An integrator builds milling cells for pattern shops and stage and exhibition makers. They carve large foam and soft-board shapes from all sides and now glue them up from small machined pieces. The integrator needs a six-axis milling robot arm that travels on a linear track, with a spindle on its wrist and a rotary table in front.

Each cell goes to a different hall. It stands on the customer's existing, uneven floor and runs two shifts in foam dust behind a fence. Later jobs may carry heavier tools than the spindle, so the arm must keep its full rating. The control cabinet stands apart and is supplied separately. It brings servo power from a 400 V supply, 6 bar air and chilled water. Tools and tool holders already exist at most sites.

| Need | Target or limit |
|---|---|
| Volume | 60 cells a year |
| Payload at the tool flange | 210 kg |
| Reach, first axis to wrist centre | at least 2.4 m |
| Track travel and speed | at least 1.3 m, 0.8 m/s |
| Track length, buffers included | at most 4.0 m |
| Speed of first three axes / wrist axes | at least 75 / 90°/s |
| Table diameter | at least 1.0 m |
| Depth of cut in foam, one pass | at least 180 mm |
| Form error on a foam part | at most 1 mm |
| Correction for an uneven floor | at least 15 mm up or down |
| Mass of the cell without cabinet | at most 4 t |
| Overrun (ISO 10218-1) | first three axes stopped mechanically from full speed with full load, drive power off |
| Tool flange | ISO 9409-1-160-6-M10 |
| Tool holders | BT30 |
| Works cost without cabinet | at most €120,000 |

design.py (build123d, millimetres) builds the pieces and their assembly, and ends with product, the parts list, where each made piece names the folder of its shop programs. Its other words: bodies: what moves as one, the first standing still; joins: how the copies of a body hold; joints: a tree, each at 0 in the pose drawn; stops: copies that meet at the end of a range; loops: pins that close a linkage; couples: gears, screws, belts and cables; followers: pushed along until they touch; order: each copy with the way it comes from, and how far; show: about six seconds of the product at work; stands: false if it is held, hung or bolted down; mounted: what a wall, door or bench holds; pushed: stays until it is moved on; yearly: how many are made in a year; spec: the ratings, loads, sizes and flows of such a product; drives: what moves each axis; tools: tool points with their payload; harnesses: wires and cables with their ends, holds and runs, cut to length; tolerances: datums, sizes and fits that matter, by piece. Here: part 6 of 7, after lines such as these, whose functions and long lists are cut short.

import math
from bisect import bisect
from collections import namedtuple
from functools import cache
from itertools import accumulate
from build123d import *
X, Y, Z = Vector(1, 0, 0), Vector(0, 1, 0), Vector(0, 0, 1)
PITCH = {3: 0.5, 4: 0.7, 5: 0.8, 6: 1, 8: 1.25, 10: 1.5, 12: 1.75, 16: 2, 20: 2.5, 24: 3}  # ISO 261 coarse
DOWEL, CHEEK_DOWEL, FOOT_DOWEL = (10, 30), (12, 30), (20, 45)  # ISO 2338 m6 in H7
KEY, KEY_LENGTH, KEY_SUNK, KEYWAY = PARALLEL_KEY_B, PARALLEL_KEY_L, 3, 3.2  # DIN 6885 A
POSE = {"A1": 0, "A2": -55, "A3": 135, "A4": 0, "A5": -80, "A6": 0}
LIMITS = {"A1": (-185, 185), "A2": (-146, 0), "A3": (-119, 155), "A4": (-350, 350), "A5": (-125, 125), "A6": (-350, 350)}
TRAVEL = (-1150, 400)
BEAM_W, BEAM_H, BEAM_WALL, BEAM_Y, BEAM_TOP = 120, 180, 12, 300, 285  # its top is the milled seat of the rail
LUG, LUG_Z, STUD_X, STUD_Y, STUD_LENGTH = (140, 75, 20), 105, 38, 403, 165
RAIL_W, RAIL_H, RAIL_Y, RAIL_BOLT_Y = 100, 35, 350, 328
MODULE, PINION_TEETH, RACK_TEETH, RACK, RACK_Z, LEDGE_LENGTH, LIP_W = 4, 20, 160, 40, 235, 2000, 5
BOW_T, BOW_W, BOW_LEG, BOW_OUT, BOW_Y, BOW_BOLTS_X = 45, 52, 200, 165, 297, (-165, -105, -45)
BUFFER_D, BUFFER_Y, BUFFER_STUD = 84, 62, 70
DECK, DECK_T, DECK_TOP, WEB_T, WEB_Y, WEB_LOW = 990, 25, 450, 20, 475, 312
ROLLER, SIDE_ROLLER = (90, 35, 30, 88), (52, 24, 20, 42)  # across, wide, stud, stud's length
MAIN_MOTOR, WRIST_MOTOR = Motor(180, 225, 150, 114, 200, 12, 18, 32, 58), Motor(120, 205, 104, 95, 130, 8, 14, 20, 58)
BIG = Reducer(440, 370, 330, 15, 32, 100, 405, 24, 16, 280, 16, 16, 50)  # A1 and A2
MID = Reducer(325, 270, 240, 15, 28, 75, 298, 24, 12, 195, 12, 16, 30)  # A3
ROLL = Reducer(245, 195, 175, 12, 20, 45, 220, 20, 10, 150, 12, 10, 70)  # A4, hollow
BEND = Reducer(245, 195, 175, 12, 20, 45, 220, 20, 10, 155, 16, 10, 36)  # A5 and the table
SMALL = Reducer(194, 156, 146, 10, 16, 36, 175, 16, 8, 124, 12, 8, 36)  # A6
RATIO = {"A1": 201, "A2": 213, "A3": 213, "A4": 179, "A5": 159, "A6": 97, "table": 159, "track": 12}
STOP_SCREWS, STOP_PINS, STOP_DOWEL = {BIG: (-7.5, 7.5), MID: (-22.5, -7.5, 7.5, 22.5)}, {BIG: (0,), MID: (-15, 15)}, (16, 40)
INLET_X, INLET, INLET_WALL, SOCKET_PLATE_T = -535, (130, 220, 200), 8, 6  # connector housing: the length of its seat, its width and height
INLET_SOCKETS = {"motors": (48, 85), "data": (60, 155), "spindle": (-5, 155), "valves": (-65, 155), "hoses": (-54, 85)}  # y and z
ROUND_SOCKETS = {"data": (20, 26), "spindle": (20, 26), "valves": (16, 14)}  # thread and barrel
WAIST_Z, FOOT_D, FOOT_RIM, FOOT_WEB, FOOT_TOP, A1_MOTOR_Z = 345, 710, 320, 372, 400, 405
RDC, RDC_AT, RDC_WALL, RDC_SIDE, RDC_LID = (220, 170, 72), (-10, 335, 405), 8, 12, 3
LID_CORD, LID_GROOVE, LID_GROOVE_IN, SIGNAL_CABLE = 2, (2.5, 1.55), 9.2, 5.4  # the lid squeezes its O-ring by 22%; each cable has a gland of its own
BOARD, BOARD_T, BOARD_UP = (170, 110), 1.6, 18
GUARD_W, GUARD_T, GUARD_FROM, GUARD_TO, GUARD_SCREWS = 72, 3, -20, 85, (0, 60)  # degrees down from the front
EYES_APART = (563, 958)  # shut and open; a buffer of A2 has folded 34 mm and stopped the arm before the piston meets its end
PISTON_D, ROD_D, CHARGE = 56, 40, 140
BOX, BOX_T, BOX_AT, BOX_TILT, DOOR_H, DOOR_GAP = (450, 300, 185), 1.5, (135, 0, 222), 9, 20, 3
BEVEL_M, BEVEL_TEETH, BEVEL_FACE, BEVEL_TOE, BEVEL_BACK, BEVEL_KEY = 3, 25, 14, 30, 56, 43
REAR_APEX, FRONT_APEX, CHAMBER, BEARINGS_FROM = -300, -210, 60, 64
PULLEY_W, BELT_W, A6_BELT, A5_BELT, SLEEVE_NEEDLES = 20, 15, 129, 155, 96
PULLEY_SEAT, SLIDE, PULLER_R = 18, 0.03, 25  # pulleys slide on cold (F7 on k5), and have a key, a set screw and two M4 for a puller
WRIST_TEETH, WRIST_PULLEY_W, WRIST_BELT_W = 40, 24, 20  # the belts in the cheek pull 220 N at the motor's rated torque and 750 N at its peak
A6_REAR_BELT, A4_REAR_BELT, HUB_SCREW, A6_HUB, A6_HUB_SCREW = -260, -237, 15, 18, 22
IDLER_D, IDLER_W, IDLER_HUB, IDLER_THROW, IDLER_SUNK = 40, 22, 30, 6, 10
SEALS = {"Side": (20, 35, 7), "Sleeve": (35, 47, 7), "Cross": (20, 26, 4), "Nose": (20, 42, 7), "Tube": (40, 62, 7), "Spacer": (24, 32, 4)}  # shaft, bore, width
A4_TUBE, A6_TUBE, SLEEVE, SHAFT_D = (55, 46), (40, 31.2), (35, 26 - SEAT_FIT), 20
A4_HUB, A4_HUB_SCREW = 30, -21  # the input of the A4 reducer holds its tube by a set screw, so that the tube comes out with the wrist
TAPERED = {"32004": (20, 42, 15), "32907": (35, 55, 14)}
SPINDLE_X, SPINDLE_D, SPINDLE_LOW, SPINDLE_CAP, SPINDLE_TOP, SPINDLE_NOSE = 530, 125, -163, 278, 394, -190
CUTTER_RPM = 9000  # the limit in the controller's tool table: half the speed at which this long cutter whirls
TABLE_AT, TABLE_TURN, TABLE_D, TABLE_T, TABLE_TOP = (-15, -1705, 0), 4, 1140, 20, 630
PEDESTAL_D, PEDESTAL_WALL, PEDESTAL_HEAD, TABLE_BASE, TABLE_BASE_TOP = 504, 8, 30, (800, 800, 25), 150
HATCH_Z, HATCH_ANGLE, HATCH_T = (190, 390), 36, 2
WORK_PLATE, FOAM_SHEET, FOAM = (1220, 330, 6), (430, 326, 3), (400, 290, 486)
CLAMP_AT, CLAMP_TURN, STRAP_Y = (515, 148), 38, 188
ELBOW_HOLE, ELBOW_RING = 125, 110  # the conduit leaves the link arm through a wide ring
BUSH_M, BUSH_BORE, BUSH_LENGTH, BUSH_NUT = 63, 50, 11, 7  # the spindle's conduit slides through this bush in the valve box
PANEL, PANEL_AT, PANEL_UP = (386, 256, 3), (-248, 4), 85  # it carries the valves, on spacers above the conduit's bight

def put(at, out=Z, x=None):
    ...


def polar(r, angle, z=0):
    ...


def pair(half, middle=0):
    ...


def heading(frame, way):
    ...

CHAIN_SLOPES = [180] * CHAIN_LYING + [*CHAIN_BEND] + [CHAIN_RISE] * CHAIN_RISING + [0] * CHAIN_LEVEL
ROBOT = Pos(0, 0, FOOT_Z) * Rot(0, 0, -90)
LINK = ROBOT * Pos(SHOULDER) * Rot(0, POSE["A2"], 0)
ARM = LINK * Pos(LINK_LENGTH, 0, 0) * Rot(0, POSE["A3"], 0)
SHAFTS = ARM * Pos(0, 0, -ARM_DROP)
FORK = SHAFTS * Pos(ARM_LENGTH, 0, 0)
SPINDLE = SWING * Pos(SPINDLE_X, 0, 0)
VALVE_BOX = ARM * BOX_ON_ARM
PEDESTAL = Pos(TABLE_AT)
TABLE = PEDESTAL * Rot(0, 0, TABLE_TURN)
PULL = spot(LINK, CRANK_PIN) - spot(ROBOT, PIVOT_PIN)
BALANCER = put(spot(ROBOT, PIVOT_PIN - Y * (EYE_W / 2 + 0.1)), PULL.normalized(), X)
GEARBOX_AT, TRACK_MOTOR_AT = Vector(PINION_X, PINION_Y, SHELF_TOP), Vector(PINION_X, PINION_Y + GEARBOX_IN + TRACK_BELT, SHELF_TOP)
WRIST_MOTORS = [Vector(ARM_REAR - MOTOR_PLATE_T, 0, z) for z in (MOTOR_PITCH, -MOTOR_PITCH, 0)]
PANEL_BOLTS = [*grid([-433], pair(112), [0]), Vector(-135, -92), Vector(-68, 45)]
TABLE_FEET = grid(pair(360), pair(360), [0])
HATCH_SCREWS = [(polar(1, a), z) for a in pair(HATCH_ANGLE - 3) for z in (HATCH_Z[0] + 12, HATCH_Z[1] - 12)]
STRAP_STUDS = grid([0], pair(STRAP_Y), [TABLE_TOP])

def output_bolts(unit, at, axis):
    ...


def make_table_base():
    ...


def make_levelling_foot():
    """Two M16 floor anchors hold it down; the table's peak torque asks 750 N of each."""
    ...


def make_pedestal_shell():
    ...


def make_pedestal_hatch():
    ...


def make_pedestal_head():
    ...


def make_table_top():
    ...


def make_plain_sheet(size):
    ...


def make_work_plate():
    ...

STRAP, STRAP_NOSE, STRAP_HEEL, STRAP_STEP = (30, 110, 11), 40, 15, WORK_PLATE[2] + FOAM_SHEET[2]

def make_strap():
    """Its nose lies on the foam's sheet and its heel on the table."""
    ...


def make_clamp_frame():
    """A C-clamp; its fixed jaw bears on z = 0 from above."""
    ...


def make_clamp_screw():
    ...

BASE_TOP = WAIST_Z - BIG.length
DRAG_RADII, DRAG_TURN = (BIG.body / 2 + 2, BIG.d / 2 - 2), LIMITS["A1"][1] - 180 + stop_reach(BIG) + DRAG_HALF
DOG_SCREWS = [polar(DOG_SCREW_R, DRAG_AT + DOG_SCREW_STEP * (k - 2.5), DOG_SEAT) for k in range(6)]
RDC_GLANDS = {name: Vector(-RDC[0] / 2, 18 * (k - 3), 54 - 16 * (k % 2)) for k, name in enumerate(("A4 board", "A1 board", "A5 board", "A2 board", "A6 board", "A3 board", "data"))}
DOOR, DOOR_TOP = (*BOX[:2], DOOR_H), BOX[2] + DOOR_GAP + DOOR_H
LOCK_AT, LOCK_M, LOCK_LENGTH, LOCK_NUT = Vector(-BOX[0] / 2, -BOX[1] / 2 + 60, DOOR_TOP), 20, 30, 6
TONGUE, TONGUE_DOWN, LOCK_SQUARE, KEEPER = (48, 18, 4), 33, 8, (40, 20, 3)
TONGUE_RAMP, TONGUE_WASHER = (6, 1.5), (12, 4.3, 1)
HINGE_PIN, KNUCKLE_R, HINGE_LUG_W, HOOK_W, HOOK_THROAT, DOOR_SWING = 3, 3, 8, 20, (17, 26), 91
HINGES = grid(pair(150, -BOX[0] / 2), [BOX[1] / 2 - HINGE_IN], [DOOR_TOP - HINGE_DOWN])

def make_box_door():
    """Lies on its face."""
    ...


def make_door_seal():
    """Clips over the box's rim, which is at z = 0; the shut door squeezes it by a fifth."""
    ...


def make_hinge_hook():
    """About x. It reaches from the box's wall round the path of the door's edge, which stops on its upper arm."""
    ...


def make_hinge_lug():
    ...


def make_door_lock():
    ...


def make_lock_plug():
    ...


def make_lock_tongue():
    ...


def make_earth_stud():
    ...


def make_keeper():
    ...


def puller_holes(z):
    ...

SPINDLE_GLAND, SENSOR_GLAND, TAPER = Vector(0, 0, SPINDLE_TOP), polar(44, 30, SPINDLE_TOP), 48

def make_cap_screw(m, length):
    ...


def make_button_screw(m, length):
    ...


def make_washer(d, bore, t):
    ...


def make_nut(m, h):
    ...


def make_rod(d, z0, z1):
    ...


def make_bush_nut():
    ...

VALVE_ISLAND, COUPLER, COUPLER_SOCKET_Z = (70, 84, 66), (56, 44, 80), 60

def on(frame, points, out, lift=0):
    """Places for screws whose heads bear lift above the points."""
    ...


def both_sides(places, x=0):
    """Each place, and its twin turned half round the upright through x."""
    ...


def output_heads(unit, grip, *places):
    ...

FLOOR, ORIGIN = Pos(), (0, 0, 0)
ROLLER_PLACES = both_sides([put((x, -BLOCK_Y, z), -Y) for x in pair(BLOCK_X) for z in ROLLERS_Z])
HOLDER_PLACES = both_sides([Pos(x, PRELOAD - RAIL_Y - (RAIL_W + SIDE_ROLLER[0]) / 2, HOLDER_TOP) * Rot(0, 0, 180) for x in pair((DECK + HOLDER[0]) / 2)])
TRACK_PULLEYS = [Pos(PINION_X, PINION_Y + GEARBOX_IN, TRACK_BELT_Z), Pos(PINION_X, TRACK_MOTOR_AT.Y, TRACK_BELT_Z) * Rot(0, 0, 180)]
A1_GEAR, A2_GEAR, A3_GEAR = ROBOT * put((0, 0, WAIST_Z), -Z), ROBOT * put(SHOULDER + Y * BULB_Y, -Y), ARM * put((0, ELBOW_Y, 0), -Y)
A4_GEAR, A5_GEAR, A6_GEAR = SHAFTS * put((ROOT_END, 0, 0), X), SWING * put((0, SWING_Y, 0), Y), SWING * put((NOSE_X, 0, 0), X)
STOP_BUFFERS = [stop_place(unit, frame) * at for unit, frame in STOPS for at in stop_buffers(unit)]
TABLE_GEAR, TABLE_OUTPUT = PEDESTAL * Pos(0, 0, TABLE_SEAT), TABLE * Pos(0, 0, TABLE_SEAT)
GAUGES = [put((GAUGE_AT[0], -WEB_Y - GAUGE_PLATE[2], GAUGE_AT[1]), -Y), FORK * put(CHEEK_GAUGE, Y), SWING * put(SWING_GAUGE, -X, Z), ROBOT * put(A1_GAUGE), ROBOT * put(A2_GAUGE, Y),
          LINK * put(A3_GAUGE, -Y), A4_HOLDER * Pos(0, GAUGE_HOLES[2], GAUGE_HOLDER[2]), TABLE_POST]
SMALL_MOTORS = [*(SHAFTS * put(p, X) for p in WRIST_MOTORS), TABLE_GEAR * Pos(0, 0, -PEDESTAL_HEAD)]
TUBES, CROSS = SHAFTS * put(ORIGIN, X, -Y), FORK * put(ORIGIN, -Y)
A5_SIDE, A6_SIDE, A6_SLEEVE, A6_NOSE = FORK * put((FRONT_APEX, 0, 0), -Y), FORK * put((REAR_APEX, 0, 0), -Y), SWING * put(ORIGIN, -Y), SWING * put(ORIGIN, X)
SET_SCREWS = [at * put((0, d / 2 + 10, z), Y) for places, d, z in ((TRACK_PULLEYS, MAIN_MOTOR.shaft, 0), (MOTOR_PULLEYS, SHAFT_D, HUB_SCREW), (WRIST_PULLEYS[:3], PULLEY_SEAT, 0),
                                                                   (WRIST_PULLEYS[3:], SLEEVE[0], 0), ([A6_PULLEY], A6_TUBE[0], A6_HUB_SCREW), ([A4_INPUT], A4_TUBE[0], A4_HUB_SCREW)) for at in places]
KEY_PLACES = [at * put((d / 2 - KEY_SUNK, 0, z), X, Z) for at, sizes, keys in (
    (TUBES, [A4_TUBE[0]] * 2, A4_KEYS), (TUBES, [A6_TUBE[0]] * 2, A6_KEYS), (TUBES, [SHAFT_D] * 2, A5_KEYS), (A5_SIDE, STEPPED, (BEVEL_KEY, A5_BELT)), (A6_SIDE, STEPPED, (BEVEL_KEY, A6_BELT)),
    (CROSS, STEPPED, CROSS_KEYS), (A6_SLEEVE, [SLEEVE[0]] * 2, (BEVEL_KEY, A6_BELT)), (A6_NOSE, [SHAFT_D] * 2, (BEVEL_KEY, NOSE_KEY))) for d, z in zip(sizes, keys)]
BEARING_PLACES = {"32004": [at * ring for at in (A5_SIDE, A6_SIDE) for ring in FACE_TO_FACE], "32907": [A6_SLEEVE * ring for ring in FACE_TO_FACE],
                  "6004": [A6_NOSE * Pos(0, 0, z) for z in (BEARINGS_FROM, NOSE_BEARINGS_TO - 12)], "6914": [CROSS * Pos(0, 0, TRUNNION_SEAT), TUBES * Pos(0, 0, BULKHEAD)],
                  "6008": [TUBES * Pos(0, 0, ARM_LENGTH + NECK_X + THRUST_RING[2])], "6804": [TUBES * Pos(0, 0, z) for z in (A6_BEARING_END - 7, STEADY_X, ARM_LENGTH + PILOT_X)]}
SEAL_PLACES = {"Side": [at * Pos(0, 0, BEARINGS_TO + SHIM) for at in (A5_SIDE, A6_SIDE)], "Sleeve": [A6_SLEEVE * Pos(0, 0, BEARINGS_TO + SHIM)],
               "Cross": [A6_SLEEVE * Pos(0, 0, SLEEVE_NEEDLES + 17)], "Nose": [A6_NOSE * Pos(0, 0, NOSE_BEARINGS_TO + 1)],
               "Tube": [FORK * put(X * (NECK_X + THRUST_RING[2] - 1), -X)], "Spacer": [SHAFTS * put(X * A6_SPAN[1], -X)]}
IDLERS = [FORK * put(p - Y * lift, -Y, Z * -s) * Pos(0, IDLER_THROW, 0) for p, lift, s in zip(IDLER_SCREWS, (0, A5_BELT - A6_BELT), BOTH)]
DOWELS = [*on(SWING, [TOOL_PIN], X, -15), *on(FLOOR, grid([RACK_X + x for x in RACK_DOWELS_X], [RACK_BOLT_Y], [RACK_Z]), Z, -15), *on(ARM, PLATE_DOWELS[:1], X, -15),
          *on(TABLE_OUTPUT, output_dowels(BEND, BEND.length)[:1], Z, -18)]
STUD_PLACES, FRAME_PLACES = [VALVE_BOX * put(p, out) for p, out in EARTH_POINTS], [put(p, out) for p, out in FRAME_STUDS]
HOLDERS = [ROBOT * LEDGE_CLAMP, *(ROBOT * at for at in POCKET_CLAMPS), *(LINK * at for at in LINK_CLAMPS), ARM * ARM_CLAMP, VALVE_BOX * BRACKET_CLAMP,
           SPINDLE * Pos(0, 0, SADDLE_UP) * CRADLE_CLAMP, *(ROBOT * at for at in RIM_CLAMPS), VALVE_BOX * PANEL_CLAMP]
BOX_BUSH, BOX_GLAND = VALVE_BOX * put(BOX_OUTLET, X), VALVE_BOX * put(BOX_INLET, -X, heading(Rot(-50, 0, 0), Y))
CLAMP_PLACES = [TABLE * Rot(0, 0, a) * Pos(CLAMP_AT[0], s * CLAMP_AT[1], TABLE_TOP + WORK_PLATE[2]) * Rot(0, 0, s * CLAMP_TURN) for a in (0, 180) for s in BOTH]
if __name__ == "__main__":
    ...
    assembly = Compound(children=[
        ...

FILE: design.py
        BOX_BUSH * Pos(0, 0, -BOX_T - BUSH_NUT) * make_bush_nut(),  # Bush nut-1
        VALVE_BOX * Pos(-BOX[0] / 2, 0, LOCK_AT.Z) * Rot(180, 0, 0) * make_box_door(),  # Box door-1
        VALVE_BOX * Pos(LOCK_AT) * make_door_lock(),  # Door lock-1
        VALVE_BOX * Pos(LOCK_AT - Z * (BOX_T + LOCK_NUT)) * make_nut(LOCK_M, LOCK_NUT),  # Lock nut-1
        VALVE_BOX * Pos(LOCK_AT) * make_lock_plug(),  # Lock plug-1
        VALVE_BOX * Pos(LOCK_AT - Z * TONGUE_DOWN) * make_lock_tongue(),  # Lock tongue-1
        VALVE_BOX * put(LOCK_AT - Z * (TONGUE_DOWN + TONGUE[2]), -Z) * make_washer(*TONGUE_WASHER),  # Tongue washer-1
        VALVE_BOX * put(LOCK_AT - Z * (TONGUE_DOWN + TONGUE[2] + TONGUE_WASHER[2]), -Z) * make_button_screw(4, 10),  # Tongue screw-1
        VALVE_BOX * Pos(LOCK_AT.X, BOX_T - BOX[1] / 2, DOOR_TOP - TONGUE_DOWN) * make_keeper(),  # Keeper-1
        VALVE_BOX * Pos(-BOX[0] / 2, 0, BOX[2]) * make_door_seal(),  # Door seal-1
        *[VALVE_BOX * Pos(p) * make_hinge_hook() for p in HINGES],  # Hinge hook
        *[VALVE_BOX * Pos(p) * make_hinge_lug() for p in HINGES],  # Hinge lug
        *[at * make_earth_stud() for at in STUD_PLACES[:2] + FRAME_PLACES],  # Earth stud
        *[at * Pos(0, 0, 3) * make_nut(6, 5.2) for at in STUD_PLACES + FRAME_PLACES],  # Earth nut
        *[PEDESTAL * put(p, Z, p) * make_levelling_foot() for p in TABLE_FEET],  # Levelling foot
        *[at * make_nut(24, 21.5) for at in on(PEDESTAL, TABLE_FEET, Z, TABLE_BASE_TOP)],  # Foot nut
        PEDESTAL * make_table_base(),  # Table base-1
        PEDESTAL * make_pedestal_shell(),  # Pedestal shell-1
        TABLE_GEAR * make_pedestal_head(),  # Pedestal head-1
        PEDESTAL * make_pedestal_hatch(),  # Pedestal hatch-1
        *[PEDESTAL * put(out * (PEDESTAL_D / 2 + HATCH_T) + Z * z, out, Z) * make_button_screw(5, 10) for out, z in HATCH_SCREWS],  # Hatch screw
        TABLE * make_table_top(),  # Table top-1
        *[at * make_cap_screw(10, 25) for at in output_heads(BEND, TABLE_T - 11, TABLE_OUTPUT)],  # Table screw
        TABLE * Pos(0, 0, TABLE_TOP) * make_work_plate(),  # Work plate-1
        *[at * make_clamp_frame() for at in CLAMP_PLACES],  # Clamp frame
        *[at * make_clamp_screw() for at in CLAMP_PLACES],  # Clamp screw
        TABLE * Pos(0, 0, TABLE_TOP + WORK_PLATE[2]) * make_plain_sheet(FOAM_SHEET),  # Foam sheet-1
        TABLE * Pos(0, 0, TABLE_TOP + WORK_PLATE[2] + FOAM_SHEET[2]) * make_plain_sheet(FOAM),  # Foam block-1
        *[TABLE * at * make_strap() for at in both_sides([Pos(0, STRAP_Y, TABLE_TOP)])],  # Strap
        *[at * make_rod(10, -90, 0) for at in on(TABLE, STRAP_STUDS, Z, 72)],  # Strap stud
        *[at * make_nut(10, 8.4) for at in on(TABLE, STRAP_STUDS, Z, STRAP_STEP + STRAP[2])],  # Strap nut
    ])


# ---------------------------------------------------------------- pieces

ORANGE, GREEN, BLACK, WHITE = "#e8792b paint", "#222c27 paint", "#1b1c1e paint", "#e3e8e0 paint"
STEEL, SHEET, SHAFT, ALLOY, IRON, LIGHT = "mild steel S235", "steel DC01", "alloy steel 42CrMo4", "aluminium 6061-T6", "ductile iron", "aluminium A356"
CASE_STEEL, STRONG = "case-hardening steel 16MnCr5", "structural steel S355"
PIECES, COUNT = {}, {}


def made(name, count, material, finish):
    COUNT[name], PIECES[name] = count, {"folder": name.lower().replace(" ", "_"), "material": material, "finish": finish}


def bought(name, count, what, finish=None, **more):
    COUNT[name], PIECES[name] = count, {"bought": what, **({"finish": finish} if finish else {}), **more}


def thread(male, m, start, way, pitch=None):
    return {"male": male, "d": m, "pitch": pitch or PITCH[m], "from": Vector(start), "to": Vector(start) + way}


def reducer(name, count, what, unit, *grams):
    rim = [thread(False, 6, polar(unit.d / 2, -a, unit.flange / 2), polar(-12, -a)) for a in GUARD_SCREWS * (unit is BIG)]
    holes = [thread(False, unit.out_screw, p, Z * (-2 * unit.out_screw)) for p in output_bolts(unit, (0, 0, unit.length), Z) * (unit is not ROLL)]
    hub = [thread(False, 6, (0, A4_TUBE[0] / 2, A4_HUB_SCREW), Y * (unit.bore - A4_TUBE[0]) / 2)] * (unit is ROLL)
    for part, finish, threads, g in zip(("case", "output", "input"), (ORANGE, ORANGE, "steel"), (rim, holes, hub), grams):
        bought(f"{name} reducer {part}", count, what, finish, material="steel", grams=g, threads=threads)


def servomotor(name, count, what, *grams):
    for part, finish, g in zip(("case", "stator", "brake", "resolver", "rotor"), (BLACK, "copper", "zinc steel", "brass", "steel"), grams):
        bought(f"{name} motor {part}", count, what, finish, material="aluminium" if part == "case" else "steel", grams=g)


for row in [("Floor plate", 8, STEEL, "#8a7468 paint"), ("Foot lug", 8, STEEL, GREEN), ("Beam", 2, STEEL, GREEN), ("Cross member", 4, STEEL, GREEN), ("Drip pan", 1, STEEL, "#7c7f76 paint"),
            ("Rack ledge", 1, STEEL, GREEN), ("Rack", 1, "steel C45", "steel"), ("Rail", 2, "steel C45", "steel"), ("End bow", 2, STRONG, "#4c524b paint"), ("Trough arm", 4, STEEL, GREEN),
            ("Trough", 2, STEEL, BLACK), ("Limit cam", 2, STEEL, "zinc steel"), ("Carriage deck", 1, STEEL, ORANGE), ("Side web", 2, STEEL, ORANGE), ("End web", 2, STEEL, ORANGE),
            ("Strike plate", 2, STEEL, ORANGE), ("Roller block", 4, STEEL, ORANGE), ("Roller holder", 4, STEEL, ORANGE), ("Drive shelf", 1, STEEL, ORANGE), ("Chain bracket", 1, STEEL, ORANGE),
            ("Gauge plate", 1, STEEL, BLACK), ("Pinion", 1, SHAFT, "steel"), ("Riser foot", 1, STEEL, ORANGE), ("Riser shell", 1, STEEL, ORANGE), ("Riser head", 1, STEEL, ORANGE),
            ("Base", 1, IRON, ORANGE), ("Waist cone", 1, "aluminium 3003-H14", BLACK), ("Conduit tray", 1, ALLOY, ORANGE), ("Column", 1, IRON, ORANGE), ("Guard band", 1, SHEET, BLACK),
            ("Left fork pocket", 1, STEEL, BLACK), ("Right fork pocket", 1, STEEL, BLACK), ("Pocket stand", 1, STEEL, BLACK), ("Resolver box", 1, ALLOY, BLACK), ("Resolver lid", 1, ALLOY, BLACK),
            ("Resolver board", 1, "FR4", "green plastic"), ("Balancer pin", 2, SHAFT, "steel"), ("Link arm", 1, LIGHT, ORANGE), ("Hub cover", 1, ALLOY, ORANGE), ("Elbow cover", 1, ALLOY, ORANGE),
            ("Arm", 1, LIGHT, ORANGE), ("Window cover", 1, ALLOY, "#3c4250 paint"), ("Motor plate", 1, ALLOY, ORANGE), ("Coupling", 1, SHAFT, "steel"), ("A4 tube", 1, SHAFT, "steel"),
            ("A6 tube", 1, CASE_STEEL, "steel"), ("A5 shaft", 1, SHAFT, "steel"), ("Arm spacer", 1, ALLOY, ORANGE), ("Wrist root", 1, ALLOY, ORANGE), ("Fork", 1, LIGHT, ORANGE),
            ("Cheek", 1, LIGHT, ORANGE), ("Wrist cap", 1, "steel C45", ORANGE), ("Belt cover", 1, LIGHT, ORANGE), ("Long bevel shaft", 1, SHAFT, "steel"), ("Short bevel shaft", 1, SHAFT, "steel"),
            ("Side retainer", 2, "steel C45", "blackened steel"), ("Sleeve retainer", 1, "steel C45", "blackened steel"), ("Thrust ring", 1, "steel C45", "steel"), ("Tube spacer", 1, "steel C45", "steel"), ("Shaft spacer", 1, "steel C45", "steel"),
            ("Bevel sleeve", 1, SHAFT, "steel"), ("Cross shaft", 1, CASE_STEEL, "steel"), ("Swing housing", 1, IRON, ORANGE), ("Tool flange", 1, "steel C45", "blackened steel"),
            ("Spindle adapter", 1, ALLOY, BLACK), ("Saddle plate", 1, ALLOY, BLACK), ("Cradle", 2, ALLOY, BLACK), ("Clamp band", 2, ALLOY, BLACK), ("Box bracket", 1, STEEL, BLACK),
            ("Valve box", 1, SHEET, WHITE), ("Box door", 1, SHEET, WHITE), ("Keeper", 1, SHEET, WHITE), ("Table base", 1, STEEL, ORANGE), ("Pedestal shell", 1, STEEL, ORANGE), ("Pedestal head", 1, STEEL, ORANGE),
            ("Pedestal hatch", 1, SHEET, ORANGE), ("Table top", 1, STEEL, ORANGE), ("Work plate", 1, STEEL, "#4b4d57 paint"), ("Strap", 2, "steel C45", "zinc steel"),
            ("Rail seat", 4, STEEL, GREEN), ("Notch post", 1, STEEL, GREEN), ("Strike post", 2, STEEL, ORANGE), ("Track nut frame", 1, STEEL, "blackened steel"), ("Wrist nut frame", 2, STEEL, "blackened steel"),
            ("Drag dog", 1, "steel C45", "blackened steel"), ("Main stop block", 2, "steel C45", "blackened steel"), ("A3 stop block", 1, "steel C45", "blackened steel"), ("Pin cap", 2, STEEL, "zinc steel"),
            ("Gear spacer", 3, "steel C45", "steel"), ("Sleeve spacer", 1, "steel C45", "steel"), ("Nose bevel shaft", 1, SHAFT, "steel"), ("Stop buffer", 4, STEEL, "blackened steel"),
            ("A3 stop buffer", 2, STEEL, "blackened steel"), ("Beam cap", 4, STEEL, GREEN), ("Gauge holder", 1, STEEL, ORANGE), ("Gauge post", 1, STEEL, ORANGE), ("Notch block", 2, "steel C45", "blackened steel"),
            ("Dog keeper", 1, STEEL, "blackened steel"), ("Inlet housing", 1, LIGHT, ORANGE), ("Socket plate", 1, STEEL, "zinc steel"), ("Holder plate", 1, ALLOY, BLACK), ("Box panel", 1, SHEET, "zinc steel")]:
    made(*row)

# Socket cap screws are class 12.9 and the others 8.8 or better; all are tightened to torque with threadlocker, which also seals the through holes.
# Those that bear on light alloy or go into it get the torque of class 8.8: 27 kN on M10, 40 kN on M12 and 75 kN on M16, which is 170 N/mm2 at most under their washers.
# Motor flanges, the fork's cheek, the retainers and the thrust ring are bedded in liquid sealant. The cell runs behind a fence with an interlocked gate
for name, count, what in [("Levelling stud", 16, f"ROD M20x{STUD_LENGTH}"), ("Levelling nut", 32, "ISO4032 M20"), ("Rack screw", 8, "ISO4762 M10x50"), ("Bow bolt", 12, "ISO4017 M12x65"),
                          ("Trough screw", 8, "ISO7380 M8x12"), ("Cam screw", 4, "ISO7380 M6x12"), ("Chain screw", 4, "ISO4762 M6x20"), ("Relief screw", 4, "ISO4762 M6x65"), ("Trough nut", 4, "ISO4032 M6"),
                          ("Side roller nut", 4, "ISO4032 M20x1.5"), ("Set screw", len(SET_SCREWS), "ISO4026 M6x10"), ("Retainer screw", 8, "ISO7380 M4x16"), ("Trunnion screw", 6, "ISO7380 M3x12"),
                          ("Short idler screw", 1, "ISO4762 M8x40"), ("Long idler screw", 1, "ISO4762 M8x65"), ("Bracket screw", 2, "ISO4762 M6x8"), ("Earth nut", 8, "ISO4032 M6"),
                          ("Switch screw", 2, "ISO4762 M5x20"), ("Gearbox bolt", 4, "ISO4017 M16x40"), ("Cone screw", 6, "ISO7380 M6x12"), ("Tray screw", 8, "ISO7380 M6x12"),
                          ("Inlet screw", 4, "ISO4762 M8x20"), ("Guard screw", 2, "ISO7380 M6x12"), ("Resolver box screw", 4, "ISO4762 M6x20"), ("Board screw", 6, "ISO7380 M3x6"),
                          ("Lid screw", 12, "ISO7380 M4x10"), ("Link cover screw", 12, "ISO7380 M6x16"), ("Dowel", len(DOWELS), "ISO2338 10x30"), ("Box screw", 4, "ISO4762 M8x20"),
                          ("Unit screw", 4, "ISO4762 M5x8"), ("Tongue screw", 1, "ISO7380 M4x10"), ("Foot nut", 4, "ISO4032 M24"), ("Strap stud", 2, "ROD M10x90"), ("Strap nut", 2, "ISO4032 M10"),
                          ("Cheek dowel", 1, "ISO2338 12x30"), ("Foot dowel", 2, "ISO2338 20x45"), ("Buffer nut", 4, "ISO4032 M16"), ("Stud lock screw", 4, "ISO4017 M8x40"), ("Pin bolt", 2, "ISO4017 M16x30"),
                          ("Stop buffer screw", len(STOP_BUFFERS), "ISO4762 M6x12"), ("Gauge holder screw", 2, "ISO4762 M6x25"), ("Notch screw", 4, "ISO4762 M4x25"), ("Bulkhead screw", 2, "ISO7380 M6x12"),
                          ("Dog keeper screw", len(DOG_SCREWS), "ISO7380 M5x12"), ("Socket plate screw", 4, "ISO7380 M6x16"), ("Socket screw", 8, "ISO7380 M4x10")]:
    bought(name, count, what)
for name, count, what in [("Gauge plate screw", 2, "ISO7380 M8x25"), ("Riser screw", 8, "ISO4762 M20x45"), ("Base bolt", 8, "ISO4017 M24x90"), ("Output screw", 44, "ISO4762 M16x60"),
                          ("Main motor screw", 12, "ISO4762 M12x35"), ("Pocket bolt", 5, "ISO4017 M16x30"), ("Holder screw", 2 * len(HOLDERS), "ISO4762 M6x16"), ("Window screw", 2, "ISO7380 M4x8"),
                          ("Motor plate screw", 6, "ISO4762 M10x40"), ("Small motor screw", 16, "ISO4762 M8x30"), ("Root screw", 10, "ISO4762 M10x150"), ("Fork screw", 12, "ISO4762 M10x75"),
                          ("Cheek screw", 6, "ISO4762 M10x120"), ("Flange screw", 12, "ISO4762 M8x20"), ("Adapter screw", 6, "ISO4762 M10x40"), ("Saddle screw", 8, "ISO4762 M10x35"),
                          ("Band screw", 4, "ISO4762 M8x45"), ("Table screw", 16, "ISO4762 M10x25"), ("Track motor screw", 4, "ISO4762 M12x50"), ("Main stop screw", 4, "ISO4762 M16x90"),
                          ("A3 stop screw", 4, "ISO4762 M12x70"), ("Wrist buffer screw", 4, "ISO7380 M5x12"), ("Holder plate screw", 4, "ISO7380 M6x20"), ("Panel screw", 2 * len(PANEL_BOLTS), "ISO7380 M6x12")]:
    bought(name, count, what, "blackened steel")
for name, count, what in [("Main case screw", 44, "ISO4762 M16x55"), ("A3 case screw", 20, "ISO4762 M12x50"), ("Wrist case screw", 60, "ISO4762 M10x35"), ("Cap screw", 16, "ISO4762 M10x40"),
                          ("Belt cover screw", 8, "ISO4762 M6x25"), ("A6 case screw", 16, "ISO4762 M8x30"), ("Hatch screw", 4, "ISO7380 M5x10")]:
    bought(name, count, what, ORANGE)

servomotor("Main", 3, "AC servomotor 180 frame, 400 V, 16 N m, 5 kW and 12 A at 3000 rpm, 28 N m and 18 A at standstill, 70 N m peak, with resolver, winding temperature sensor and 24 V spring brake", 8700, 7800, 3000, 240, 5200)
servomotor("A3", 1, "high-inertia AC servomotor 205 frame, 400 V, 16 N m, 5 kW and 12 A at 3000 rpm, 28 N m and 18 A at standstill, 70 N m peak, with resolver, winding temperature sensor and 24 V spring brake", 11000, 10500, 3600, 240, 7200)
servomotor("Small", 4, "AC servomotor 120 frame, 400 V, 7 N m, 2.2 kW and 5 A at 3000 rpm, 9 N m and 6 A at standstill, 24 N m peak, with resolver, winding temperature sensor and 24 V spring brake", 3500, 2800, 1400, 240, 1900)
reducer("Main", 2, "two-stage cycloidal reducer 440, 7000 N m, with its main bearings, grease-filled and sealed at both ends; ordered with a dowel hole and two M6 in its flange and a zero notch outside its carrier", BIG, 31000, 60000, 1600)
reducer("A3", 1, "two-stage cycloidal reducer 325, 4900 N m, with its main bearings, grease-filled and sealed at both ends; ordered with two dowel holes in its flange", MID, 14000, 26000, 2000)
reducer("A4", 1, "hollow-shaft cycloidal reducer 245, 1400 N m, with its main bearings, grease-filled and sealed at both ends", ROLL, 5000, 7600, 650)
reducer("Flat", 2, "flat cycloidal reducer 245, 1400 N m, with its main bearings, grease-filled and sealed at both ends; ordered with a zero notch in its flange", BEND, 5000, 9000, 330)
reducer("A6", 1, "flat cycloidal reducer 194, 700 N m, with its main bearings, grease-filled and sealed at both ends", SMALL, 2000, 5000, 580)
for part, grams, finish in (("case", 38000, BLACK), ("output", 5500, "steel"), ("input", 2000, "steel")):
    bought(f"Gearbox {part}", 1, "parallel-shaft gearbox 12:1, 800 N m", finish, material="steel", grams=grams)
for name, count, unit in (("Main", 2, BIG), ("A3", 1, MID), ("Wrist", 3, BEND), ("A6", 1, SMALL)):
    bought(f"{name} O ring", count, f"O-ring {unit.body - 6} x 3, NBR", "black rubber", material="rubber NBR")
for size, places in BEARING_PLACES.items():
    for ring in ("Inner", "Outer"):
        bought(f"{ring} ring {size}", len(places), f"tapered roller bearing {size}" if size in TAPERED else f"sealed deep-groove ball bearing {size}-2RS C3", "steel", material="steel")
for name, (shaft, d, w) in SEALS.items():
    bought(f"{name} seal", len(SEAL_PLACES[name]), f"radial shaft seal {shaft} x {d} x {w}, NBR on a steel case", "black rubber", material="rubber NBR")
for name, count, size in (("Side", 2, "30 x 42"), ("Sleeve", 1, "45 x 55")):
    bought(f"{name} shim", count, f"shim washer DIN 988 {size}, chosen from 0.3 to 0.7 thick", "steel", material="steel")
for size in ("HK4020", "HK2016"):
    bought(f"Needle bearing {size}", 1, f"sealed drawn cup needle bearing {size}-2RS", "steel", material="steel")
# The rollers' studs are 1 mm eccentric: turned by their sockets, they take up the welded carriage's errors and set the pinion's mesh. They are drawn concentric
for name, count, (d, w, stud, length) in (("Roller", 8, ROLLER), ("Side roller", 4, SIDE_ROLLER)):
    what = f"track roller bearing {d} x {w} on an eccentric stud M{stud}x1.5, {length} long"
    bought(f"{name} stud", count, what, "steel", material="steel", threads=[thread(True, stud, Z * length, Z * -22, 1.5)])
    bought(f"{name} ring", count, what, "steel", material="steel")
bought("A4 tube pulley", 1, f"timing pulley HTD 5M, 48 teeth, flanged, hub turned to 70 k5, bore 55 F7, keyway {KEY} wide", "steel", material="steel")
for name, count, what, bore, z, face in (("Wrist pulley", 2, "40 teeth, plain", PULLEY_SEAT, 0, WRIST_PULLEY_W / 2), ("Cross pulley", 1, "40 teeth, flanged", PULLEY_SEAT, 0, WRIST_PULLEY_W / 2),
                                         ("Sleeve pulley", 1, "40 teeth, flanged", SLEEVE[0], 0, WRIST_PULLEY_W / 2), ("A6 tube pulley", 1, "48 teeth, flanged", A6_TUBE[0], A6_HUB_SCREW, PULLEY_W / 2 + A6_HUB)):
    bought(name, count, f"timing pulley HTD 5M, {what}, bore {bore} F7, keyway, M6 set screw thread, two M4 puller threads", "steel", material="steel",
           threads=[thread(False, 6, (0, bore / 2, z), Y * 10), *(thread(False, 4, p, Z * -10) for p in puller_holes(face))])
for name, count, what, bore, z, wall in (("Gearbox pulley", 1, "8M, 32 teeth, flanged", MAIN_MOTOR.shaft, 0, 20), ("Track pulley", 1, "8M, 32 teeth, plain", MAIN_MOTOR.shaft, 0, 20),
                                         ("Motor pulley", 2, "5M, 48 teeth, plain", SHAFT_D, HUB_SCREW, 10)):
    bought(name, count, f"timing pulley HTD {what}, bore {bore}, keyway, M6 set screw thread", "steel", material="steel", threads=[thread(False, 6, (0, bore / 2, z), Y * wall)])
for name, count, what in (("Track belt", 1, "8M-640, 20"), ("Rear belt", 2, "5M-490, 15"), ("A5 belt", 1, "5M-625, 20"), ("A6 belt", 1, "5M-810, 20")):
    bought(name, count, f"high-torque timing belt HTD {what} wide, aramid cord, endless", "black rubber", material="rubber", flexible=True)
# The two bevel chambers are half filled with fluid gear grease, NLGI 00. Every shaft that leaves them has a lip seal for 0.5 bar;
# they turn upside down, so they have no breather, and their air rises by 0.17 bar when warm
for name, count, bore in (("Tube bevel gear", 1, A6_TUBE[0]), ("Bevel gear", 4, SHAFT_D), ("Sleeve bevel gear", 1, SLEEVE[0])):
    bought(name, count, f"zerol mitre bevel gear, module {BEVEL_M}, {BEVEL_TEETH} teeth, case-hardened and lapped, bore {bore} K5, keyway {KEY} wide", "steel", material="steel")

for name, count, what, finish, m, length, pitch in (("Rail bolt", 52, "hexagon flange bolt M12x55", "zinc steel", 12, 55, None), ("Oil plug", 3, "screw plug M16 with sealing ring", "zinc steel", 16, 12, None),
                                                    ("Filler cap", 2, "grease filler and drain screw plug M24", "blackened steel", 24, 12, None), ("Gauge cartridge", len(GAUGES), "sealed mastering gauge cartridge M12", "chrome", 12, 10, None),
                                                    ("Belt port plug", 2, "screw plug M16 with sealing ring", "zinc steel", 16, 12, None), ("Vent plug", 1, "membrane breather plug M16x1.5, IP67", "blackened steel", 16, 12, 1.5),
                                                    ("Panel socket", 2, "M12 panel socket, 4 pins, with leads and dust cap", "chrome", 16, RDC_SIDE, 1.5),
                                                    ("Cable gland", len(RDC_GLANDS), "EMC cable gland M12x1.5, IP68, for 3 to 6.5, with O-ring", "chrome", 12, 10, 1.5)):
    bought(name, count, what, finish, material="steel", threads=[thread(True, m, ORIGIN, Z * -length, pitch)])
for name, count in (("Cone grommet", 1), ("Inlet grommet", 1), ("Waist grommet", 1), ("Link grommet", 1), ("Box grommet", 1)):
    bought(name, count, f"slit rubber cable grommet, {name.split()[0].lower()} size", "black rubber", material="rubber")
for part, grams, finish in (("body", 18000, "chrome"), ("cap", 3500, BLACK), ("shaft", 6500, "steel"), ("gripper", 35, "steel")):
    bought(f"Spindle {part}", 1, "water-cooled tool-changing spindle motor 125, 380 V, 7.5 kW, 24000 rpm, BT30, with sensors for tool clamped, tool released and standstill", finish, material="stainless steel", grams=grams)
for part, grams, finish in (("cylinder", 34000, BLACK), ("rod", 8000, "chrome")):
    bought(f"Balancer {part}", 1, f"hydropneumatic gas spring {PISTON_D}/{ROD_D} x {EYES_APART[1] - EYES_APART[0]} with two 0.75 l accumulators, {CHARGE} bar, plain bearing eyes", finish, material="steel", grams=grams)
for part in ("hub", "ring"):
    bought(f"Idler {part}", 2, f"belt tension roller {IDLER_D} x {IDLER_W}, sealed ball bearing on an eccentric hub", "steel", material="steel")
bought("Idler post", 1, f"steel spacer 22 x 9 x {A5_BELT - A6_BELT}", "zinc steel", material="steel")
bought("Output washer", 28, "hardened washer 17 x 30 x 4, EN 14399-6", "blackened steel", material="steel")
bought("Hard washer", 16, "hardened washer 10.5 x 18 x 2", "blackened steel", material="steel")
bought("Stop dowel", 3, "hardened dowel pin 16 m6 x 40, ISO 8734", "steel", material="steel")
for name, count, (d, length) in (("Diamond pin", 1, DOWEL), ("Plate diamond pin", 1, DOWEL), ("Stop diamond pin", 1, STOP_DOWEL), ("Cheek diamond pin", 1, CHEEK_DOWEL), ("Foot diamond pin", 2, FOOT_DOWEL)):
    bought(name, count, f"hardened diamond locating pin {d} x {length}", "steel", material="steel")
bought("Wrist buffer", 2, "rubber buffer rail 20 x 15 on a steel strip, 70 long", "black rubber", material="rubber", grams=45)
bought("End cap", 1, "sealing end cap 32 x 7, NBR on a steel cup", "black rubber", material="steel", grams=10)
bought("Rack brush", 1, "lubricating brush 16 on a feed pipe M10, with grease nipple", "brass", material="brass", grams=90, threads=[thread(True, 10, Z * WEB_T, Z * -WEB_T)])
bought("Pull stud", 1, "pull stud MAS 403 P30T-1, M12", "steel", material="steel", threads=[thread(True, 12, ORIGIN, Z * -20)])
bought("Roller nut", 8, "thin hexagon nut M30x1.5", "zinc steel", material="steel", threads=[thread(False, 30, ORIGIN, Z * 18, 1.5)])
bought("Buffer", 4, f"rubber buffer {BUFFER_D} x {BOW_OUT - BOW_W}, M16 stud", "black rubber", material="rubber", grams=700, threads=[thread(True, 16, ORIGIN, Z * -BUFFER_STUD)])
bought("Energy chain", 1, f"energy chain 80 x 182 inside, {len(CHAIN_SLOPES)} links", "black plastic", material="PA6-GF30", grams=7200)
bought("Strain relief", 2, "split cable clamp block, three ways", "black plastic", material="PA6")
bought("Chain anchor", 2, "end clamp for an energy chain", "zinc steel", material="steel")
bought("Limit switch", 1, "inductive proximity sensor 24 V, 15 mm range, normally closed, M12 socket", "#d8b21c plastic", material="PBT-GF30", grams=180)
bought("Motors socket", 1, "heavy-duty bulkhead connector with gasket, modular crimp insert, 36 contacts, 690 V 40 A", "grey paint", material="aluminium A380", grams=320)
bought("Hoses socket", 1, "bulkhead strip with three push-in hose unions", "aluminium", material="aluminium", grams=130)
for name, what in (("data", "M23 signal panel socket, 12 pins"), ("spindle", "M23 power panel socket, 6 pins, 630 V 28 A"), ("valves", "M12 panel socket, 8 pins")):
    bought(f"{name.title()} socket", 1, what, "chrome", material="brass", threads=[thread(True, ROUND_SOCKETS[name][0], ORIGIN, Z * -SOCKET_PLATE_T, 1.5)])
bought("Lid O ring", 1, f"O-ring 214 x {LID_CORD}, NBR", "black rubber", material="rubber NBR")
bought("Standoff", 6, "hexagon standoff M3 x 10, male-female", "brass", material="brass", threads=[thread(True, 3, ORIGIN, Z * -6), thread(False, 3, Z * (BOARD_UP - RDC_WALL), Z * -7)])
bought("Conduit holder", len(HOLDERS), "conduit clamp NW 29", "black plastic", material="PA6", grams=70)
bought("Conduit bush", 1, f"bell-mouthed glide bush M{BUSH_M}x1.5, for conduit NW 29", "black plastic", material="PA6", threads=[thread(True, BUSH_M, ORIGIN, Z * -BUSH_LENGTH, 1.5)])
bought("Glide ring", 1, f"open grommet {ELBOW_HOLE}/{ELBOW_RING} of hard polyurethane rubber", "black rubber", material="rubber")
bought("Bush nut", 1, f"lock nut M{BUSH_M}x1.5", "black plastic", material="PA6", threads=[thread(False, BUSH_M, ORIGIN, Z * BUSH_NUT, 1.5)])
bought("Panel spacer", len(PANEL_BOLTS), f"round spacer 12 x {PANEL_UP}, tapped M6 at both ends", "zinc steel", material="steel", threads=[thread(False, 6, ORIGIN, Z * 15), thread(False, 6, Z * PANEL_UP, Z * -15)])
bought("Key", len(KEY_PLACES), "parallel key DIN6885 A 6 x 6 x 14, steel C45", "steel", material="steel C45", grams=3.59)
bought("Tool holder", 1, "collet chuck BT30-ER32", "steel", material="steel", grams=700, threads=[thread(False, 12, Z * (SPINDLE_NOSE + TAPER), Z * -24)])
bought("Cutter", 1, f"foam end mill 20 x 260, three flutes, {CUTTER_RPM} rpm at most", "steel", material="high-speed steel", grams=460)
bought("Valve island", 1, "valve island IP65 with two 5/2 solenoid valves, 24 V 2 W, three sensor inputs and a cooling-water manifold", "aluminium", material="aluminium", grams=900)
bought("Power coupler", 1, "die-cast feed-through box IP67 with two M23 power sockets, 630 V 28 A, and an earth stud M6", "grey paint", material="aluminium A380", grams=380,
       threads=[thread(True, 6, Z * (COUPLER[2] + 12), Z * -11)])
for name, threads in (("Door lock", thread(True, LOCK_M, ORIGIN, -Z * LOCK_LENGTH, 1.5)), ("Lock plug", thread(False, 4, Z * (0.5 - TONGUE_DOWN - TONGUE[2]), Z * 12))):
    bought(name, 1, "cabinet cam lock with a detent at each quarter turn, M20x1.5 barrel", "zinc steel", material="zinc", threads=[threads])
for part in ("hook", "lug"):
    bought(f"Hinge {part}", 2, "concealed weld-on cabinet hinge, 90 degrees", WHITE, material="steel")
bought("Bulkhead washer", 2, "large washer M6, ISO 7093", "zinc steel", material="steel")
bought("Tongue washer", 1, "large washer M4, ISO 7093", "zinc steel", material="steel")
bought("Lock tongue", 1, f"tongue {TONGUE[0]} for a cam lock, square {LOCK_SQUARE}", "zinc steel", material="steel")
bought("Door seal", 1, "self-adhesive edge seal of soft EPDM rubber, 1.5 m", "light grey rubber", material="rubber EPDM")
bought("Earth stud", 7, "flanged earthing weld stud M6x12, coppered", "copper", material="steel", threads=[thread(True, 6, Z * 12, Z * -11)])
bought("Lock nut", 1, "thin hexagon nut M20x1.5", "zinc steel", material="steel", threads=[thread(False, LOCK_M, ORIGIN, Z * LOCK_NUT, 1.5)])
bought("Levelling foot", 4, "bolt-down levelling foot M24 x 200, plate 250 x 120 with two anchor holes", "blackened steel", material="steel", threads=[thread(True, 24, Z * 230, Z * -180)])
bought("Clamp frame", 4, "forged C-clamp, 100 mm", "#3a3d3a paint", material="steel", threads=[thread(False, 12, Z * -108, Z * -30)])
bought("Clamp screw", 4, "forged C-clamp, 100 mm", "blackened steel", material="steel", threads=[thread(True, 12, Z * -38, Z * -142)])
for part, finish, material, grams in (("block", "#f4f5f8 plastic", "PS", 1400), ("sheet", "aluminium", "aluminium", 1130)):
    bought(f"Foam {part}", 1, "workpiece: a blank of expanded polystyrene on its carrier sheet", finish, material=material, grams=grams, prop=True)


def each(*names):
    """All copies of the pieces named; a name with a number stands for that copy."""
    return [copy for name in names for copy in ([f"{name}-{k + 1}" for k in range(COUNT[name])] if name in COUNT else [name])]


def some(name, first, last):
    return [f"{name}-{k}" for k in range(first, last + 1)]


def batch(name, k, size):
    return some(name, (k - 1) * size + 1, k * size)


def still(size, k):
    """What stands still of a servomotor."""
    return [f"{size} motor {part}-{k}" for part in ("case", "stator", "brake", "resolver")]


def motor_screws(size, k):
    if size == "Main":
        return batch("Main motor screw", k - 1, 4) if k > 1 else each("Track motor screw")
    return batch("Small motor screw", k, 4) if size == "Small" else batch("Main motor screw", 3, 4)


def mounted(size, k):
    return still(size, k) + motor_screws(size, k)


def gear(name, k=1):
    return [f"{name} reducer {part}-{k}" for part in ("case", "output", "input")]


def rings(size, k=1):
    return [f"Inner ring {size}-{k}", f"Outer ring {size}-{k}"]


def holders(*numbers):
    return [copy for k in numbers for copy in (f"Conduit holder-{k}", *batch("Holder screw", k, 2))]


# ---------------------------------------------------------------- bodies and joints

ROLLERS = [*zip(each("Roller ring"), ROLLER_PLACES), *zip(each("Side roller ring"), HOLDER_PLACES)]
SOCKETS = [f"{name.title()} socket" for name in INLET_SOCKETS]
BODIES = {
    "ground": ["Beam-1"],
    "carriage": each("Carriage deck", "Side web", "End web", "Strike plate", "Roller block", "Roller holder", "Roller stud", "Roller nut", "Side roller stud", "Side roller nut", "Drive shelf",
                     "Chain bracket", "Energy chain", *some("Chain screw", 3, 4), "Gauge plate", "Gauge plate screw", "Gauge cartridge-1", "Limit switch", "Switch screw", "Gearbox case", "Gearbox bolt", "Track belt",
                     *mounted("Main", 1), "Riser foot", "Riser shell", "Riser head", "Riser screw", "Base", "Base bolt", "Waist cone", "Cone grommet", "Cone screw", "Conduit tray", "Tray screw", "Inlet housing",
                     "Inlet screw", "Main reducer output-1", *batch("Output screw", 1, 16), "Strain relief-2", *some("Relief screw", 3, 4),
                     "Strike post", "Stud lock screw", "Track nut frame", "Rack brush", "Foot dowel", "Foot diamond pin", "Dog keeper", "Dog keeper screw", "Inlet grommet", "Socket plate", "Socket plate screw", "Socket screw", *SOCKETS),
    "drag dog": each("Drag dog"),
    "column": each("Column", "Main reducer case", "Main O ring", "Main case screw", *mounted("Main", 2), *mounted("Main", 3), "Oil plug-1", "Guard band", "Guard screw", "Left fork pocket",
                   "Right fork pocket", "Pocket stand", "Pocket bolt", "Resolver box", "Resolver box screw", "Standoff", "Resolver board", "Board screw", "Panel socket", "Cable gland", "Lid O ring",
                   "Resolver lid", "Lid screw", "Balancer pin-1", "Waist grommet", *holders(1, 2, 3, 9, 10),
                   "Pin cap-1", "Pin bolt-1", "Main stop block", "Main stop screw", *some("Stop buffer", 1, 4), *some("Stop buffer screw", 1, 4), *some("Stop dowel", 1, 2), *some("Gauge cartridge", 4, 5), "Vent plug"),
    "link arm": each("Link arm", "Main reducer output-2", "A3 reducer output", *some("Output screw", 17, 44), "Output washer", "Balancer pin-2", "Hub cover", "Elbow cover", "Link cover screw", "Link grommet", "Glide ring", *holders(4, 5),
                     "Pin cap-2", "Pin bolt-2", "Gauge cartridge-6"),
    "arm": each("Arm", "A3 reducer case", "A3 O ring", "A3 case screw", *mounted("A3", 1), "Window cover", "Window screw", "Motor plate", "Motor plate screw", *mounted("Small", 1), *mounted("Small", 2),
                *mounted("Small", 3), "Rear belt", "Outer ring 6914-2", "Arm spacer", "Wrist root", "Root screw", "A4 reducer case", "Wrist O ring-1", *batch("Wrist case screw", 1, 20), "Box bracket",
                "Valve box", "Box screw", "Valve island", "Power coupler", "Unit screw", "Box grommet", "Bracket screw", "Keeper", "Door seal", "Hinge hook", "Earth stud-1", "Earth nut-1", *holders(6, 7, 11),
                "Box panel", "Panel spacer", "Panel screw", "Conduit bush", "Bush nut",
                "Earth nut-3", "A3 stop block", "A3 stop screw", "A3 stop buffer", *some("Stop buffer screw", 5, 6), "Stop dowel-3", "Stop diamond pin", "Gauge holder", "Gauge holder screw",
                "Gauge cartridge-7", "Bulkhead washer", "Bulkhead screw", "Wrist nut frame", "Belt port plug", "Dowel-4", "Plate diamond pin", *some("Hard washer", 1, 10)),
    "door": each("Box door", "Hinge lug", "Door lock", "Lock nut", "Earth stud-2", "Earth nut-2"),
    "latch": each("Lock plug", "Lock tongue", "Tongue washer", "Tongue screw"),
    "fork": each("Fork", "A4 reducer output", "Fork screw", "Filler cap", "Cheek", "Cheek screw", "Wrist cap", "Cap screw", "Belt cover", "Belt cover screw", "Gauge cartridge-2", "Flat reducer output-1",
                 "Side retainer", "Retainer screw", "Thrust ring", "Idler hub", "Idler post", "Short idler screw", "Long idler screw", "A5 belt", "A6 belt", "Outer ring 6008", "Outer ring 6914-1", "Outer ring 32004",
                 "Side shim", "Side seal", "Tube seal", "Outer ring 6804-3", "End cap", "Wrist buffer", "Wrist buffer screw", "Cheek dowel", "Cheek diamond pin", *some("Hard washer", 11, 16)),
    "swing": each("Swing housing", "Flat reducer case-1", "Wrist O ring-2", *batch("Wrist case screw", 2, 20), "A6 reducer case", "A6 O ring", "A6 case screw", "Gauge cartridge-3", "Inner ring 6914-1",
                  "Sleeve retainer", "Trunnion screw", "Outer ring 32907", "Outer ring 6004", *some("Oil plug", 2, 3), "Sleeve shim", "Sleeve seal", "Nose seal"),
    "flange": each("Tool flange", "A6 reducer output", "Flange screw", "Dowel-1", "Spindle adapter", "Adapter screw", "Saddle plate", "Saddle screw", "Cradle", "Clamp band", "Band screw", "Spindle body", "Spindle cap", *holders(8),
                   "Notch block-1", *batch("Notch screw", 1, 2), "Holder plate", "Holder plate screw"),
    "spindle": each("Spindle shaft", "Spindle gripper", "Pull stud", "Tool holder", "Cutter"),
    "table": each("Table top", "Flat reducer output-2", "Table screw", "Work plate", "Clamp frame", "Clamp screw", "Foam sheet", "Foam block", "Strap", "Strap stud", "Strap nut", "Dowel-5", "Diamond pin",
                  "Notch block-2", *batch("Notch screw", 2, 2)),
    "balancer": each("Balancer cylinder"),
    "balancer rod": each("Balancer rod"),
}
# Shafts: name, the body that carries it, its place, its copies.
SHAFT_LIST = [
    ("pinion", "carriage", Pos(GEARBOX_AT), each("Gearbox output", "Pinion")),
    ("gearbox input", "carriage", TRACK_PULLEYS[0], each("Gearbox input", "Gearbox pulley", "Set screw-1")),
    ("track rotor", "carriage", TRACK_PULLEYS[1], each("Main motor rotor-1", "Track pulley", "Set screw-2")),
    ("A1 rotor", "column", A1_GEAR, each("Main motor rotor-2", "Main reducer input-1")),
    ("A2 rotor", "column", A2_GEAR, each("Main motor rotor-3", "Main reducer input-2")),
    ("A3 rotor", "arm", A3_GEAR, each("A3 motor rotor", "A3 reducer input")),
    ("A4 tube", "arm", TUBES, each("A4 tube", "A4 reducer input", "Set screw-10", "A4 tube pulley", "Inner ring 6914-2", "Needle bearing HK4020", *batch("Key", 1, 2))),
    ("A4 rotor", "arm", SMALL_MOTORS[0], each("Small motor rotor-1", "Motor pulley-1", "Set screw-3")),
    ("A5 cross shaft", "swing", CROSS, each("Cross shaft", "Flat reducer input-1", "Cross pulley", "Set screw-7", *batch("Key", 6, 2))),
    ("A5 side shaft", "fork", A5_SIDE, each("Long bevel shaft-1", "Bevel gear-1", "Gear spacer-1", "Wrist pulley-1", "Set screw-5", *batch("Inner ring 32004", 1, 2), *batch("Key", 4, 2))),
    ("A5 rotor", "fork", FORK * put((FRONT_APEX, 0, 0), -X), each("A5 shaft", "Bevel gear-2", "Inner ring 6804", "Shaft spacer", "Coupling", "Small motor rotor-3", *batch("Key", 3, 2))),
    ("A6 nose shaft", "swing", A6_NOSE, each("Nose bevel shaft-1", "Bevel gear-4", "Gear spacer-3", "A6 reducer input", "Inner ring 6004", *batch("Key", 8, 2))),
    ("A6 sleeve", "swing", A6_SLEEVE, each("Bevel sleeve", "Sleeve bevel gear", "Sleeve spacer", "Sleeve pulley", "Set screw-8", "Inner ring 32907", "Needle bearing HK2016", "Cross seal", *batch("Key", 7, 2))),
    ("A6 side shaft", "fork", A6_SIDE, each("Short bevel shaft", "Bevel gear-3", "Gear spacer-2", "Wrist pulley-2", "Set screw-6", *batch("Inner ring 32004", 2, 2), *batch("Key", 5, 2))),
    ("A6 tube", "fork", FORK * put((REAR_APEX, 0, 0), -X), each("A6 tube", "Tube bevel gear", "A6 tube pulley", "Set screw-9", "Spacer seal", "Inner ring 6008", "Tube spacer", *some("Outer ring 6804", 1, 2), *batch("Key", 2, 2))),
    ("A6 rotor", "arm", SHAFTS * put(WRIST_MOTORS[1], -X), each("Small motor rotor-2", "Motor pulley-2", "Set screw-4")),
    ("table rotor", "ground", TABLE_GEAR, each("Small motor rotor-4", "Flat reducer input-2")),
    *((f"idler {k}", "fork", at, [f"Idler ring-{k}"]) for k, at in enumerate(IDLERS, 1)),
    *((ring.lower().replace(" ring-", " "), "carriage", at, [ring]) for ring, at in ROLLERS),
]
BODIES.update({name: copies for name, _, _, copies in SHAFT_LIST})


def hinge(name, base, moves, frame, axis=Z):
    limits = {"range": [a - POSE[name] for a in LIMITS[name]]} if name in LIMITS else {}
    return {"name": name, "type": "hinge", "on": base, "moves": moves, "at": frame.position, "axis": heading(frame, axis), **limits}


# The controller and the brakes keep the arm in its ranges; buffers stand one degree beyond those of A1, A2, A3 and A5
JOINTS = [
    {"name": "track", "type": "slide", "on": "ground", "moves": "carriage", "at": [0, 0, BEAM_TOP + RAIL_H / 2], "axis": X, "range": TRAVEL},
    hinge("A1", "carriage", "column", ROBOT * Pos(0, 0, WAIST_Z)), hinge("A2", "column", "link arm", LINK, Y), hinge("A3", "link arm", "arm", ARM, Y),
    hinge("A4", "arm", "fork", A4_GEAR), hinge("A5", "fork", "swing", FORK, Y), hinge("A6", "swing", "flange", A6_GEAR),
    hinge("spindle", "flange", "spindle", SPINDLE), hinge("table", "ground", "table", TABLE_GEAR),
    {**hinge("door", "arm", "door", VALVE_BOX * Pos(HINGES[0]), -X), "range": [0, DOOR_SWING], "after": {"latch": 90}, "holds_by": "hand"},
    {**hinge("latch", "door", "latch", VALVE_BOX * Pos(LOCK_AT)), "holds_by": ["Lock plug-1", "Door lock-1"]},
    {**hinge("drag dog", "carriage", "drag dog", ROBOT * Pos(0, 0, BASE_TOP)), "range": pair(DRAG_TURN)},
    hinge("balancer", "column", "balancer", BALANCER, X),
    {"name": "balancer rod", "type": "slide", "on": "balancer", "moves": "balancer rod", "at": BALANCER.position, "axis": PULL.normalized(), "range": [length - PULL.length for length in EYES_APART]},
    *(hinge(name, base, name, at) for name, base, at, _ in SHAFT_LIST),
]


def reduced(follows, drive, name, k=1):
    return {"follows": follows, "drive": drive, "ratio": RATIO[drive], "between": [f"{name} reducer input-{k}", f"{name} reducer output-{k}"], "unit": True}


def belted(follows, drive, belt, *pulleys):
    return {"follows": follows, "drive": drive, "between": each(*pulleys), "belt": belt}


def mitred(follows, drive, *gears):
    return {"follows": follows, "drive": drive, "ratio": -1, "between": each(*gears)}


COUPLES = [
    {"follows": "pinion", "drive": "track", "ratio": -math.degrees(2 / (MODULE * PINION_TEETH)), "between": ["Pinion-1", "Rack-1"]},
    {"follows": "gearbox input", "drive": "pinion", "ratio": RATIO["track"], "between": ["Gearbox input-1", "Gearbox output-1"], "unit": True},
    belted("track rotor", "gearbox input", "Track belt-1", "Track pulley", "Gearbox pulley"),
    reduced("A1 rotor", "A1", "Main"), reduced("A2 rotor", "A2", "Main", 2), reduced("A3 rotor", "A3", "A3"), reduced("table rotor", "table", "Flat", 2),
    reduced("A4 tube", "A4", "A4"), belted("A4 rotor", "A4 tube", "Rear belt-1", "Motor pulley-1", "A4 tube pulley"),
    reduced("A5 cross shaft", "A5", "Flat"), belted("A5 side shaft", "A5 cross shaft", "A5 belt-1", "Wrist pulley-1", "Cross pulley"), mitred("A5 rotor", "A5 side shaft", "Bevel gear-2", "Bevel gear-1"),
    reduced("A6 nose shaft", "A6", "A6"), mitred("A6 sleeve", "A6 nose shaft", "Sleeve bevel gear", "Bevel gear-4"), belted("A6 side shaft", "A6 sleeve", "A6 belt-1", "Wrist pulley-2", "Sleeve pulley"),
    mitred("A6 tube", "A6 side shaft", "Tube bevel gear", "Bevel gear-3"), belted("A6 rotor", "A6 tube", "Rear belt-2", "Motor pulley-2", "A6 tube pulley"),
    *({"follows": ring.lower().replace(" ring-", " "), "drive": "track", "between": [ring, f"Rail-{1 + (at.position.Y < 0)}"], "friction": True} for ring, at in ROLLERS),
]


def drive(joint, size, k, speed, efficiency=0.8, **more):
    gain = RATIO[joint] * efficiency * (2000 / (MODULE * PINION_TEETH) if joint == "track" else 1)
    rated, peak = {"Main": (16, 70), "A3": (16, 70), "Small": (7, 24)}[size]
    return {"joint": joint, "by": [f"{size} motor case-{k}", f"{size} motor rotor-{k}"], "rated": round(rated * gain), "peak": round(peak * gain), "speed": speed, "brake": True, **more}


# Drives are rated at full speed. Holding and at milling feeds, the large motors give 1.75 times as much without end, and the small ones 1.3 times.
# A2 is rated without its balancer, which carries up to 6.5 kN m more. The A6 motor turns with A4 as well as with A5
DRIVES = [drive("track", "Main", 1, 1000), drive("A1", "Main", 2, 86), drive("A2", "Main", 3, 84), drive("A3", "A3", 1, 84), drive("A4", "Small", 1, 100, 0.78),
          drive("A5", "Small", 3, 110, 0.76, **{"with": "A4"}), drive("A6", "Small", 2, 184, 0.74, **{"with": "A5"}), drive("table", "Small", 4, 45),
          {"joint": "spindle", "by": ["Spindle body-1", "Spindle shaft-1"], "rated": 6, "peak": 9, "speed": 144000}]


def joined(how, first, *others):
    return [[first, other, how] for other in each(*others)]


JOINS = [
    *joined("weld", "Beam-1", "Cross member", "Drip pan", "Trough arm", *batch("Foot lug", 1, 4)), *joined("weld", "Beam-2", "Cross member", "Drip pan", "Rack ledge", *batch("Foot lug", 2, 4)),  # MAG fillets
    *joined("weld", "Beam-1", *batch("Rail seat", 1, 2), *each("Beam cap")[::2]), *joined("weld", "Beam-2", *batch("Rail seat", 2, 2), *each("Beam cap")[1::2], "Notch post"), *joined("weld", "Strike plate-2", "Strike post"),
    *([part, f"Earth stud-{k}", "weld"] for k, part in enumerate(("Beam-1", "Trough arm-1", "Trough-1", "Trough arm-3", "Trough-2"), 3)), ["Pedestal head-1", "Gauge post-1", "weld"],
    *joined("weld", "Carriage deck-1", "Side web", "End web", "Roller block"), *joined("weld", "Drive shelf-1", "End web-1", "Strike plate-1"), ["End web-2", "Strike plate-2", "weld"],
    ["Side web-2", "Chain bracket-1", "weld"], *([f"Roller block-{k}", f"Roller holder-{k}", "weld"] for k in range(1, 5)),
    *joined("weld", "Riser shell-1", "Riser foot", "Riser head"), *joined("weld", "Pedestal shell-1", "Table base", "Pedestal head"), ["Pocket stand-1", "Right fork pocket-1", "weld"],
    *(join for _, _, _, (shaft, *parts) in SHAFT_LIST for join in joined("press", shaft, *(p for p in parts if not any(word in p for word in ("Key", "screw", "rotor", "reducer", "spacer", "pulley", "6914"))))),
